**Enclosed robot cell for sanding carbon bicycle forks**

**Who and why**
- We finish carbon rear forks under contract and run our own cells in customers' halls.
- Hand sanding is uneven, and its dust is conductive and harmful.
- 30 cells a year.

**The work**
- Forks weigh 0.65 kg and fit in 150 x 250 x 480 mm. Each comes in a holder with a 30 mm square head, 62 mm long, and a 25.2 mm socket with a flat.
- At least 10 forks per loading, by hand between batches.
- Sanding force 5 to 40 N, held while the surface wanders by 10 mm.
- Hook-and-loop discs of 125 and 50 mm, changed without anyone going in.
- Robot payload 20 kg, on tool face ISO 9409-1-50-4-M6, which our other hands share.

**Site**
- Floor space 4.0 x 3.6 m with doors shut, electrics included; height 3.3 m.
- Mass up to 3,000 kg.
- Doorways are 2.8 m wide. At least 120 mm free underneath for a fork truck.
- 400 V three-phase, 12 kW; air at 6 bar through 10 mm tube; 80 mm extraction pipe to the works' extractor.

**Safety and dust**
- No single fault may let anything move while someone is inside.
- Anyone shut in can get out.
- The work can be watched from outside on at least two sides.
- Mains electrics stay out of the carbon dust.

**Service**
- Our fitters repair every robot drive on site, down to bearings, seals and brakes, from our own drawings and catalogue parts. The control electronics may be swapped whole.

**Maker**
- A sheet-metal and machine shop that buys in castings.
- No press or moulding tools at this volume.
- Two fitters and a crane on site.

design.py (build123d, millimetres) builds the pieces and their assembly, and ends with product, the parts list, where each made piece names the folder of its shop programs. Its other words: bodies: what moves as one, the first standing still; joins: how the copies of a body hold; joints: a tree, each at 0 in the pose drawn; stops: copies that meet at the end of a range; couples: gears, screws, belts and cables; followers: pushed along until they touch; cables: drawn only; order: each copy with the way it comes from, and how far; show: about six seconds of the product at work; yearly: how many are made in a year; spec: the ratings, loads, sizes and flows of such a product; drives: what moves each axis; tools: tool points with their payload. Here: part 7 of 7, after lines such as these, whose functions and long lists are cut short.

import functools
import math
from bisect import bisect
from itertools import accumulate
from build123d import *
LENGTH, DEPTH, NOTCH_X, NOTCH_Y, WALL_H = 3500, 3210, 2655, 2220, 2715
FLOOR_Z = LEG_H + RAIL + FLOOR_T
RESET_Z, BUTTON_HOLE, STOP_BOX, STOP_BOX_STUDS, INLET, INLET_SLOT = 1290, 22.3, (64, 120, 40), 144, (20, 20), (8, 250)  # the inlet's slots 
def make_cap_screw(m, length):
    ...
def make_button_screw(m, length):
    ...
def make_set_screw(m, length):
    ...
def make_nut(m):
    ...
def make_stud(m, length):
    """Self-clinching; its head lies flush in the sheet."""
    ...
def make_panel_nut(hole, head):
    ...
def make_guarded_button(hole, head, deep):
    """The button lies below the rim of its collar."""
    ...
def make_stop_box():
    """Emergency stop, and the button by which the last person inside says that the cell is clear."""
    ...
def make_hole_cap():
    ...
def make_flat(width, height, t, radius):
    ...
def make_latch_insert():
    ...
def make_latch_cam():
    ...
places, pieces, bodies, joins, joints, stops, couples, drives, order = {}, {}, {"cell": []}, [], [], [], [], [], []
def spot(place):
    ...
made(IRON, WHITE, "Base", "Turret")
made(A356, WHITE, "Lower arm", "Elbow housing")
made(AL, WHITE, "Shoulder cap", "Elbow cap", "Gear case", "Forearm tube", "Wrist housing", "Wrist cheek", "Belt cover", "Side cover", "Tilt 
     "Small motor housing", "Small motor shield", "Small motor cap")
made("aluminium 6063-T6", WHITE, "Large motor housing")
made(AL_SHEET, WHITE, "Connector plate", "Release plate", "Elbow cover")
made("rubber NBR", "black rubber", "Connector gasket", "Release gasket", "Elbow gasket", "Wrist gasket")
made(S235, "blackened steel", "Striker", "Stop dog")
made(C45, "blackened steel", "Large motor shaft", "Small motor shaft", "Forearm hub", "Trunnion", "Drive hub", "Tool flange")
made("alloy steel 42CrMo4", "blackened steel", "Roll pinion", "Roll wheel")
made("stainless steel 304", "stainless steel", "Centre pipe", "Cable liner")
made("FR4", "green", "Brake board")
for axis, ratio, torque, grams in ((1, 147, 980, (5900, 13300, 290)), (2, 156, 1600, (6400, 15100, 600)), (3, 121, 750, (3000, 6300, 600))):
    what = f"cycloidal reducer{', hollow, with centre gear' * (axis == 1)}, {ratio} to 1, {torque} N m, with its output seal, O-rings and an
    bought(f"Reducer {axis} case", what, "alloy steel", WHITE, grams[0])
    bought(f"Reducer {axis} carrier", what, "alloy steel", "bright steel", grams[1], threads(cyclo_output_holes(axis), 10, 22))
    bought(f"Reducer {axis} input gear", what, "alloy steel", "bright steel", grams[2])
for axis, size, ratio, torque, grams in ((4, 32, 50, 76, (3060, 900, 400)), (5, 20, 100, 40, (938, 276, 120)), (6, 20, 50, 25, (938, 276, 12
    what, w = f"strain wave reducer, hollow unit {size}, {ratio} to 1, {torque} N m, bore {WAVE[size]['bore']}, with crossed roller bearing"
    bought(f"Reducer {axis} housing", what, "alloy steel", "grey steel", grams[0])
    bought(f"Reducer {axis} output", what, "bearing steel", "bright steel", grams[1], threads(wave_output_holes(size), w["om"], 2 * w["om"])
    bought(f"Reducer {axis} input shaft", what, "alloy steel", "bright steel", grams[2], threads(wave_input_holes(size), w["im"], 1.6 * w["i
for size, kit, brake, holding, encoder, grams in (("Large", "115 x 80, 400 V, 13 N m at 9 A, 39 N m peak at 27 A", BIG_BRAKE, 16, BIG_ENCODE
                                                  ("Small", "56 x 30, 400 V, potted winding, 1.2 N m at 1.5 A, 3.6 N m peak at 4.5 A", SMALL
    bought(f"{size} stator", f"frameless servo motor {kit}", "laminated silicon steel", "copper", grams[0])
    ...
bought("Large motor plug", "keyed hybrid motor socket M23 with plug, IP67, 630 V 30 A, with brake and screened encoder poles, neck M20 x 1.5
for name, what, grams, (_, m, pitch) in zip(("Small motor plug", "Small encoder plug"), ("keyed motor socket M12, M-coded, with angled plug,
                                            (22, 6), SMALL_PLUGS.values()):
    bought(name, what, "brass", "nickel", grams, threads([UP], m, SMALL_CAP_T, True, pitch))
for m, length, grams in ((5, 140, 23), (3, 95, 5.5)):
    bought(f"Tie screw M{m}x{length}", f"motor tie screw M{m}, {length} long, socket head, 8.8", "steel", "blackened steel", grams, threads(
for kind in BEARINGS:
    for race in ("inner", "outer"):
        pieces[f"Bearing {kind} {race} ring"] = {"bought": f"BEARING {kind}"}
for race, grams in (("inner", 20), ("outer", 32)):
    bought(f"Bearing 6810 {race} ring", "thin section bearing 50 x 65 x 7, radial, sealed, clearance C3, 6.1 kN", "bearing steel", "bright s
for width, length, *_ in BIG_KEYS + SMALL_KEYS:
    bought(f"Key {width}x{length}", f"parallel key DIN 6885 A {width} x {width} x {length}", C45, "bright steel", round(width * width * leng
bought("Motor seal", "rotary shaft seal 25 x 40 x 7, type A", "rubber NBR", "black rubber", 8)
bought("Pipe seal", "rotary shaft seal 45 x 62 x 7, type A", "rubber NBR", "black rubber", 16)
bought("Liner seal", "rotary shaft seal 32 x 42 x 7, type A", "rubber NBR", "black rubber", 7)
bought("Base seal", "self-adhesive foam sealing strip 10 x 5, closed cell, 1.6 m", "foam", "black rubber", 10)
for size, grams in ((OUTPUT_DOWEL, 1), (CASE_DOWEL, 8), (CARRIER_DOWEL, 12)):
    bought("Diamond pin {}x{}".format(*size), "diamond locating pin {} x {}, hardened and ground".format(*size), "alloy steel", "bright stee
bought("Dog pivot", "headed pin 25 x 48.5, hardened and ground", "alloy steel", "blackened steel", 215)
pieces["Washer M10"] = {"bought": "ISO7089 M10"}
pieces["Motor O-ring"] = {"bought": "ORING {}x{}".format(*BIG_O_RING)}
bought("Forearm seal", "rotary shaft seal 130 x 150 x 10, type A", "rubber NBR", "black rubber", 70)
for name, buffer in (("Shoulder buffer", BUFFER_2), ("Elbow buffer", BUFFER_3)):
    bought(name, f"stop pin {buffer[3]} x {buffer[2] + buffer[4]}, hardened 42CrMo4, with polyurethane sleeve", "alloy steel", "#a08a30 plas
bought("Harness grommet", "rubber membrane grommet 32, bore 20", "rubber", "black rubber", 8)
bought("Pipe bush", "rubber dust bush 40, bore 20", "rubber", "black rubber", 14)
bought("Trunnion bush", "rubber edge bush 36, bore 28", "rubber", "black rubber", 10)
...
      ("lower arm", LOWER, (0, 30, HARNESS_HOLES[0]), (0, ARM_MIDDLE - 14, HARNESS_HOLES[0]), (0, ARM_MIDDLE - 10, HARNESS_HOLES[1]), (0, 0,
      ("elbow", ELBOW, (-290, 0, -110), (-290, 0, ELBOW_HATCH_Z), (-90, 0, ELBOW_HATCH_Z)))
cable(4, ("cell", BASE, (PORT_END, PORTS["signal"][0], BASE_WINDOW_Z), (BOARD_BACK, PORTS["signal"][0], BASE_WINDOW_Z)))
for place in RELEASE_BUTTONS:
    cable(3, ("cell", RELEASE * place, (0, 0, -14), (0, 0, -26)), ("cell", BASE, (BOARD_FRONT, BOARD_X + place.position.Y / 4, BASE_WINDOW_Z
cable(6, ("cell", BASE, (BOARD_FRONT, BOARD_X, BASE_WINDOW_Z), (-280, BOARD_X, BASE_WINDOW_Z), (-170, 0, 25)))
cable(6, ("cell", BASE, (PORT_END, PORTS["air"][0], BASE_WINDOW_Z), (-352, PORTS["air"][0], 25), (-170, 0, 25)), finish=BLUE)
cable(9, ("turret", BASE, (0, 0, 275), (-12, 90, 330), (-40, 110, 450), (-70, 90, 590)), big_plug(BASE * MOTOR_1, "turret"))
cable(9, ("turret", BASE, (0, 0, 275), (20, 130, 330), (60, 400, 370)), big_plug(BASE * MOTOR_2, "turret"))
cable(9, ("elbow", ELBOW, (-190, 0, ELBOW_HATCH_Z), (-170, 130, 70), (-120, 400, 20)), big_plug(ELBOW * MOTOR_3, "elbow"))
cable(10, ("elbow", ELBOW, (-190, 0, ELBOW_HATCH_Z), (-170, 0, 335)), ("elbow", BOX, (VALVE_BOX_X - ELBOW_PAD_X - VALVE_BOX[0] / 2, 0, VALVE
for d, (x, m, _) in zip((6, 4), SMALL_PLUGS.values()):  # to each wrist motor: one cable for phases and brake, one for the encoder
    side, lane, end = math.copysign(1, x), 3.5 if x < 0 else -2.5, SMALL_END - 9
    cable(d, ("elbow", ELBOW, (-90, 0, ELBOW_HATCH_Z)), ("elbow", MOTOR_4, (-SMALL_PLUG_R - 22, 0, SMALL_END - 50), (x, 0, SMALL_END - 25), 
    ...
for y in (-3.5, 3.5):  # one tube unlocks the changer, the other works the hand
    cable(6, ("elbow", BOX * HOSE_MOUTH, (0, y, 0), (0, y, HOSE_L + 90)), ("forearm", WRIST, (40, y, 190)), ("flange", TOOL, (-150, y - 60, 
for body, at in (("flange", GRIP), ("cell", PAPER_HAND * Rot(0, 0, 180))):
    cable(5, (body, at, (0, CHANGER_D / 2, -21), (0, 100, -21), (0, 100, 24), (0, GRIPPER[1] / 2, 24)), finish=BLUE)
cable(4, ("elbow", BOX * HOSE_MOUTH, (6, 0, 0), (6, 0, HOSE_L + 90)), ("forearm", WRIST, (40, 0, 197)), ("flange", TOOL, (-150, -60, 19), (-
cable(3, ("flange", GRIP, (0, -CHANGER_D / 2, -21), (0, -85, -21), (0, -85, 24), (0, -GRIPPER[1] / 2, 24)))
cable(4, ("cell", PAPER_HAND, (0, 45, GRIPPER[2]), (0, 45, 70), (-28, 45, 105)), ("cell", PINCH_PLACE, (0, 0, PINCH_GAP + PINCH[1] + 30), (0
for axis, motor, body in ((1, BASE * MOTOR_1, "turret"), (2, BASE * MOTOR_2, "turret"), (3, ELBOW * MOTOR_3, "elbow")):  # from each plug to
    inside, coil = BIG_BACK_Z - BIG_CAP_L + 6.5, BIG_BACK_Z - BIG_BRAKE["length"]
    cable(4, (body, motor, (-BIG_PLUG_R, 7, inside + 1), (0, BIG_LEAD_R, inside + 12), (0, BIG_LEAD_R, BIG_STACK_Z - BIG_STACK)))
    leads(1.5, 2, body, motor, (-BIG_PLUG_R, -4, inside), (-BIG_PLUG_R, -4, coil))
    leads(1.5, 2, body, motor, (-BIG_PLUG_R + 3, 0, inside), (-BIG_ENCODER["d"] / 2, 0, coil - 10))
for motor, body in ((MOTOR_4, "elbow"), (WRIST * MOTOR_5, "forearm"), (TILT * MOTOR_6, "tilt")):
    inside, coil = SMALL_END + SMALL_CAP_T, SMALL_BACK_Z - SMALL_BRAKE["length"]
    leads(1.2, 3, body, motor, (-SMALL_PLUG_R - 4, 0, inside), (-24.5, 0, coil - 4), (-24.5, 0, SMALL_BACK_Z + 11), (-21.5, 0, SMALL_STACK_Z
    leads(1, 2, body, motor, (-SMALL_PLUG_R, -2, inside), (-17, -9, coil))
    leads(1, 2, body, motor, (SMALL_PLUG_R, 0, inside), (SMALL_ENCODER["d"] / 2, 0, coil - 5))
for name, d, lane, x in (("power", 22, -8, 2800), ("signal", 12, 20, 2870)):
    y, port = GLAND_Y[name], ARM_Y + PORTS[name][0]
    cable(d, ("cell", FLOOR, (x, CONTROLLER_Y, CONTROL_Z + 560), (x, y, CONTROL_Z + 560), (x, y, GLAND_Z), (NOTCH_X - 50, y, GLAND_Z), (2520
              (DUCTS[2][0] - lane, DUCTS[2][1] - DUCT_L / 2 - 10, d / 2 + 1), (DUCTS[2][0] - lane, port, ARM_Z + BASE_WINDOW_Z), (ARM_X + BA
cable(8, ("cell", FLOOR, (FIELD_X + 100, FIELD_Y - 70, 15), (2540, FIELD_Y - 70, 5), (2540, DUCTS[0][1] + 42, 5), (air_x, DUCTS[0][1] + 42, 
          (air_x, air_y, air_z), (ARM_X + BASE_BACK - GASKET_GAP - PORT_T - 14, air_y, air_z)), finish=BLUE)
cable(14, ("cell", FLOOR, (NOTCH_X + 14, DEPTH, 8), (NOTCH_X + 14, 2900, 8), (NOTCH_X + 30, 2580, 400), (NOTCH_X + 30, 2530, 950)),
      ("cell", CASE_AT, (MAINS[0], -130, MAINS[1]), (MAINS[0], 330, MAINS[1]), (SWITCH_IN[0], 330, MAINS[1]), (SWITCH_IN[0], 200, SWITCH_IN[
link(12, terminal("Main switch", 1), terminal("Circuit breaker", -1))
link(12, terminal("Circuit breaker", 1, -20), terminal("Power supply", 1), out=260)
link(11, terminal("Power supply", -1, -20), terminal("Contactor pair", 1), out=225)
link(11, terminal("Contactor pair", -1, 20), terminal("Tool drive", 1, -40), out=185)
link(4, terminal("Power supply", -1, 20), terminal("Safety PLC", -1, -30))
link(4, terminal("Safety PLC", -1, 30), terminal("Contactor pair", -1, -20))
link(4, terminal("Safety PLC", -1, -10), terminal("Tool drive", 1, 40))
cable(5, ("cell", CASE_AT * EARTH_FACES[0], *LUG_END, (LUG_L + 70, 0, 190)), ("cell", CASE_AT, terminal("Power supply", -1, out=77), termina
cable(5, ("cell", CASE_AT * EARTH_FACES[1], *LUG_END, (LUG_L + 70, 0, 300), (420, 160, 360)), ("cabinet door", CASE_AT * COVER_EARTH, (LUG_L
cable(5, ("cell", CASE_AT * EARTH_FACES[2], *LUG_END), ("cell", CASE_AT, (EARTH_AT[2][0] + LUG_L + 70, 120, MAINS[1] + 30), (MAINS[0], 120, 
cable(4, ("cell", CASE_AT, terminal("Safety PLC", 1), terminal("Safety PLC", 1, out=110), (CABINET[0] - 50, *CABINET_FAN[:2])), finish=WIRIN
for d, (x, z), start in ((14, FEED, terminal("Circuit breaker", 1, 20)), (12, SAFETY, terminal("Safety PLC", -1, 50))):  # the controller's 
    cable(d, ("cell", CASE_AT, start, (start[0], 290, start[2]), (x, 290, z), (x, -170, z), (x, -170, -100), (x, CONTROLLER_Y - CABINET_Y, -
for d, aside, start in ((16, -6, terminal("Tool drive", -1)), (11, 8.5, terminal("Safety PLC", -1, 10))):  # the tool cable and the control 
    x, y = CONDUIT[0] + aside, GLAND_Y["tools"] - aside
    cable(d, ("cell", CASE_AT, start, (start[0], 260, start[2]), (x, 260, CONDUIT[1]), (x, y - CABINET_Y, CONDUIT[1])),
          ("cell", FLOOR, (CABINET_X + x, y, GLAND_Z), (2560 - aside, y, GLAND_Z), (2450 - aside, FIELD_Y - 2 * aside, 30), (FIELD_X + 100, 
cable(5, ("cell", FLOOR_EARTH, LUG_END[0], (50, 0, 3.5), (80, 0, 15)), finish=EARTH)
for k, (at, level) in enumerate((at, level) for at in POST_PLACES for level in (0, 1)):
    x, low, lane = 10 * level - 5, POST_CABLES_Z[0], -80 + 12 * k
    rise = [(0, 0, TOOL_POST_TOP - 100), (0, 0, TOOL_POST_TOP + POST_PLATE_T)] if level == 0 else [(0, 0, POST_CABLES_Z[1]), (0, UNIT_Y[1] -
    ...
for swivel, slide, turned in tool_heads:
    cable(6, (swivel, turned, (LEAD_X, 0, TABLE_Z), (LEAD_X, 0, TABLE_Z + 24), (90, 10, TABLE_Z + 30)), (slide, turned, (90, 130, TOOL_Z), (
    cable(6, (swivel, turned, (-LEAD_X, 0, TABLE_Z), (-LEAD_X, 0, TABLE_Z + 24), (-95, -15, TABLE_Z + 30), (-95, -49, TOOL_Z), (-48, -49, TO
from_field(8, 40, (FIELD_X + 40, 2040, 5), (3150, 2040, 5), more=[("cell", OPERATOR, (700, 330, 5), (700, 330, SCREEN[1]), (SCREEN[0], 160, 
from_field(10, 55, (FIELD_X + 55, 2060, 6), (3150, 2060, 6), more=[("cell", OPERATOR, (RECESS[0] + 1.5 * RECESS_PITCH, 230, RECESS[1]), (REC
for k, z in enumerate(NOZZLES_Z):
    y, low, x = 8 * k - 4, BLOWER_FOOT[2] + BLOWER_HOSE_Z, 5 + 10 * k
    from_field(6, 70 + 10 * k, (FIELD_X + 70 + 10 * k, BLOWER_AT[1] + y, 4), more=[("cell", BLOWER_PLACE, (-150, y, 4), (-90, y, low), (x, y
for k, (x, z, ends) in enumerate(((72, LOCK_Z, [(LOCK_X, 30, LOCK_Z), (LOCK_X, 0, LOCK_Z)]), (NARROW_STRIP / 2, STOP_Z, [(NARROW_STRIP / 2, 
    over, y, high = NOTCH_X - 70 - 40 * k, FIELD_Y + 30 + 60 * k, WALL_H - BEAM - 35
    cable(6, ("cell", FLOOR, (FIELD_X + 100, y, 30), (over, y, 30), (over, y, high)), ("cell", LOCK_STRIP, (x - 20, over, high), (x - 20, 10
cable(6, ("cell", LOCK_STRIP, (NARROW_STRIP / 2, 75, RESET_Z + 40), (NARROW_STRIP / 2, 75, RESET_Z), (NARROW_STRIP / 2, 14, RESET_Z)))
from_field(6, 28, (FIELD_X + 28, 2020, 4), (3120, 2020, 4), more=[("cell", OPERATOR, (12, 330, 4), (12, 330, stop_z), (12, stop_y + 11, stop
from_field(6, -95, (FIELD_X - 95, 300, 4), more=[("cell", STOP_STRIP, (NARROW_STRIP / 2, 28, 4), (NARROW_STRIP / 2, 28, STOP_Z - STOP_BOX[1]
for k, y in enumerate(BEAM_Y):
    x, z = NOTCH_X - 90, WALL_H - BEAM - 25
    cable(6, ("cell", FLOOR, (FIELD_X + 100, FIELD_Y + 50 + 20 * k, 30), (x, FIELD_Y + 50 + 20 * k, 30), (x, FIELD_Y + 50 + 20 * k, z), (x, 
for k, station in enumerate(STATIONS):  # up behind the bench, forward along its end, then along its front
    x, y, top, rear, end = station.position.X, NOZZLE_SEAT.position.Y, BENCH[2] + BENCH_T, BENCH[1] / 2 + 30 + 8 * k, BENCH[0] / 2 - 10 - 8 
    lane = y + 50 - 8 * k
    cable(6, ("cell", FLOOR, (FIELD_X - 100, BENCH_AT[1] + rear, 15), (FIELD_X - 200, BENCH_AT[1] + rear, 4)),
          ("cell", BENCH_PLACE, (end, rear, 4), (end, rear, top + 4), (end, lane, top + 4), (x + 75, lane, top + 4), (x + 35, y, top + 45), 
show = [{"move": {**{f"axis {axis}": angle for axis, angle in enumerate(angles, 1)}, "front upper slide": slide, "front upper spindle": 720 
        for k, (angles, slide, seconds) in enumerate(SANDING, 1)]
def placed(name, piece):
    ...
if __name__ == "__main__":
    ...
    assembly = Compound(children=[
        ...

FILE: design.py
        *placed("Latch housing nut", make_panel_nut(BUTTON_HOLE, 32)),  # Latch housing nut

        *placed("Latch insert", make_latch_insert()),  # Latch insert
        *placed("Latch cam", make_latch_cam()),  # Latch cam
        *placed("Reset button", make_guarded_button(BUTTON_HOLE, 30, 14)),  # Reset button
        *placed("Reset button nut", make_panel_nut(BUTTON_HOLE, 32)),  # Reset button nut
        *placed("Stop box", make_stop_box()),  # Stop box
        *placed("Wall stud", make_stud(6, 15)),  # Wall stud
        *placed("Inlet filter", make_flat(430, 290, 6, 4)),  # Inlet filter
        *placed("Hole cap", make_hole_cap()),  # Hole cap
        *placed("Button screw M5x10", make_button_screw(5, 10)),  # Button screw M5x10
        *placed("Cap screw M12x40", make_cap_screw(12, 40)),  # Cap screw M12x40
        *placed("Cap screw M10x45", make_cap_screw(10, 45)),  # Cap screw M10x45
        *placed("Cap screw M5x45", make_cap_screw(5, 45)),  # Cap screw M5x45
        *placed("Cap screw M3x8", make_cap_screw(3, 8)),  # Cap screw M3x8
        *placed("Set screw M3x3, thread lock", make_set_screw(3, 3)),  # Set screw M3x3, thread lock
        *placed("Cap screw M5x50", make_cap_screw(5, 50)),  # Cap screw M5x50
        *placed("Cap screw M6x25, thread lock", make_cap_screw(6, 25)),  # Cap screw M6x25, thread lock
        *placed("Cap screw M8x35", make_cap_screw(8, 35)),  # Cap screw M8x35
        *placed("Cap screw M5x10", make_cap_screw(5, 10)),  # Cap screw M5x10
        *placed("Cap screw M10x40", make_cap_screw(10, 40)),  # Cap screw M10x40
        *placed("Cap screw M12x50", make_cap_screw(12, 50)),  # Cap screw M12x50
        *placed("Cap screw M5x12", make_cap_screw(5, 12)),  # Cap screw M5x12
        *placed("Cap screw M8x30", make_cap_screw(8, 30)),  # Cap screw M8x30
        *placed("Button screw M5x12", make_button_screw(5, 12)),  # Button screw M5x12
        *placed("Cap screw M4x20, thread lock", make_cap_screw(4, 20)),  # Cap screw M4x20, thread lock
        *placed("Cap screw M5x20", make_cap_screw(5, 20)),  # Cap screw M5x20
        *placed("Cap screw M3x20", make_cap_screw(3, 20)),  # Cap screw M3x20
        *placed("Cap screw M2x6", make_cap_screw(2, 6)),  # Cap screw M2x6
        *placed("Cap screw M4x16", make_cap_screw(4, 16)),  # Cap screw M4x16
        *placed("Cap screw M5x16", make_cap_screw(5, 16)),  # Cap screw M5x16
        *placed("Cap screw M8x65", make_cap_screw(8, 65)),  # Cap screw M8x65
        *placed("Cap screw M6x25", make_cap_screw(6, 25)),  # Cap screw M6x25
        *placed("Cap screw M3x16", make_cap_screw(3, 16)),  # Cap screw M3x16
        *placed("Cap screw M3x8, thread lock", make_cap_screw(3, 8)),  # Cap screw M3x8, thread lock
        *placed("Cap screw M3x14", make_cap_screw(3, 14)),  # Cap screw M3x14
        *placed("Cap screw M4x12", make_cap_screw(4, 12)),  # Cap screw M4x12
        *placed("Cap screw M6x30", make_cap_screw(6, 30)),  # Cap screw M6x30
        *placed("Cap screw M3x12, thread lock", make_cap_screw(3, 12)),  # Cap screw M3x12, thread lock
        *placed("Cap screw M8x25", make_cap_screw(8, 25)),  # Cap screw M8x25
        *placed("Cap screw M4x20", make_cap_screw(4, 20)),  # Cap screw M4x20
        *placed("Cap screw M6x80", make_cap_screw(6, 80)),  # Cap screw M6x80
        *placed("Cap screw M12x180", make_cap_screw(12, 180)),  # Cap screw M12x180
        *placed("Nut M12", make_nut(12)),  # Nut M12
        *placed("Cap screw M16x50", make_cap_screw(16, 50)),  # Cap screw M16x50
        *placed("Button screw M6x12", make_button_screw(6, 12)),  # Button screw M6x12
        *placed("Cap screw M8x20", make_cap_screw(8, 20)),  # Cap screw M8x20
        *placed("Button screw M6x16", make_button_screw(6, 16)),  # Button screw M6x16
        *placed("Button screw M6x10", make_button_screw(6, 10)),  # Button screw M6x10
        *placed("Cap screw M6x16", make_cap_screw(6, 16)),  # Cap screw M6x16
        *placed("Cap screw M5x8", make_cap_screw(5, 8)),  # Cap screw M5x8
        *placed("Cap screw M12x25", make_cap_screw(12, 25)),  # Cap screw M12x25
        *placed("Cap screw M5x16, thread lock", make_cap_screw(5, 16)),  # Cap screw M5x16, thread lock
        *placed("Button screw M6x20", make_button_screw(6, 20)),  # Button screw M6x20
        *placed("Button screw M4x6", make_button_screw(4, 6)),  # Button screw M4x6
        *placed("Nut M6", make_nut(6)),  # Nut M6
        *placed("Button screw M4x8", make_button_screw(4, 8)),  # Button screw M4x8
        *placed("Cap screw M8x16", make_cap_screw(8, 16)),  # Cap screw M8x16
    ])

product = {
    "name": "Enclosed robot cell for sanding carbon forks", "yearly": 30,
    "pieces": pieces, "bodies": bodies, "joins": joins, "joints": joints, "stops": stops, "couples": couples, "followers": followers, "drives": drives,
    "tools": [{"on": "Tool flange-1", "at": spot(TOOL), "payload_kg": 20}],
    "cables": cables, "order": order, "show": show,
    "spec": {"grams": 2700000, "volts": 400, "watts": 12000, "size": [LENGTH, DEPTH, FLOOR_Z + WALL_H]},
}
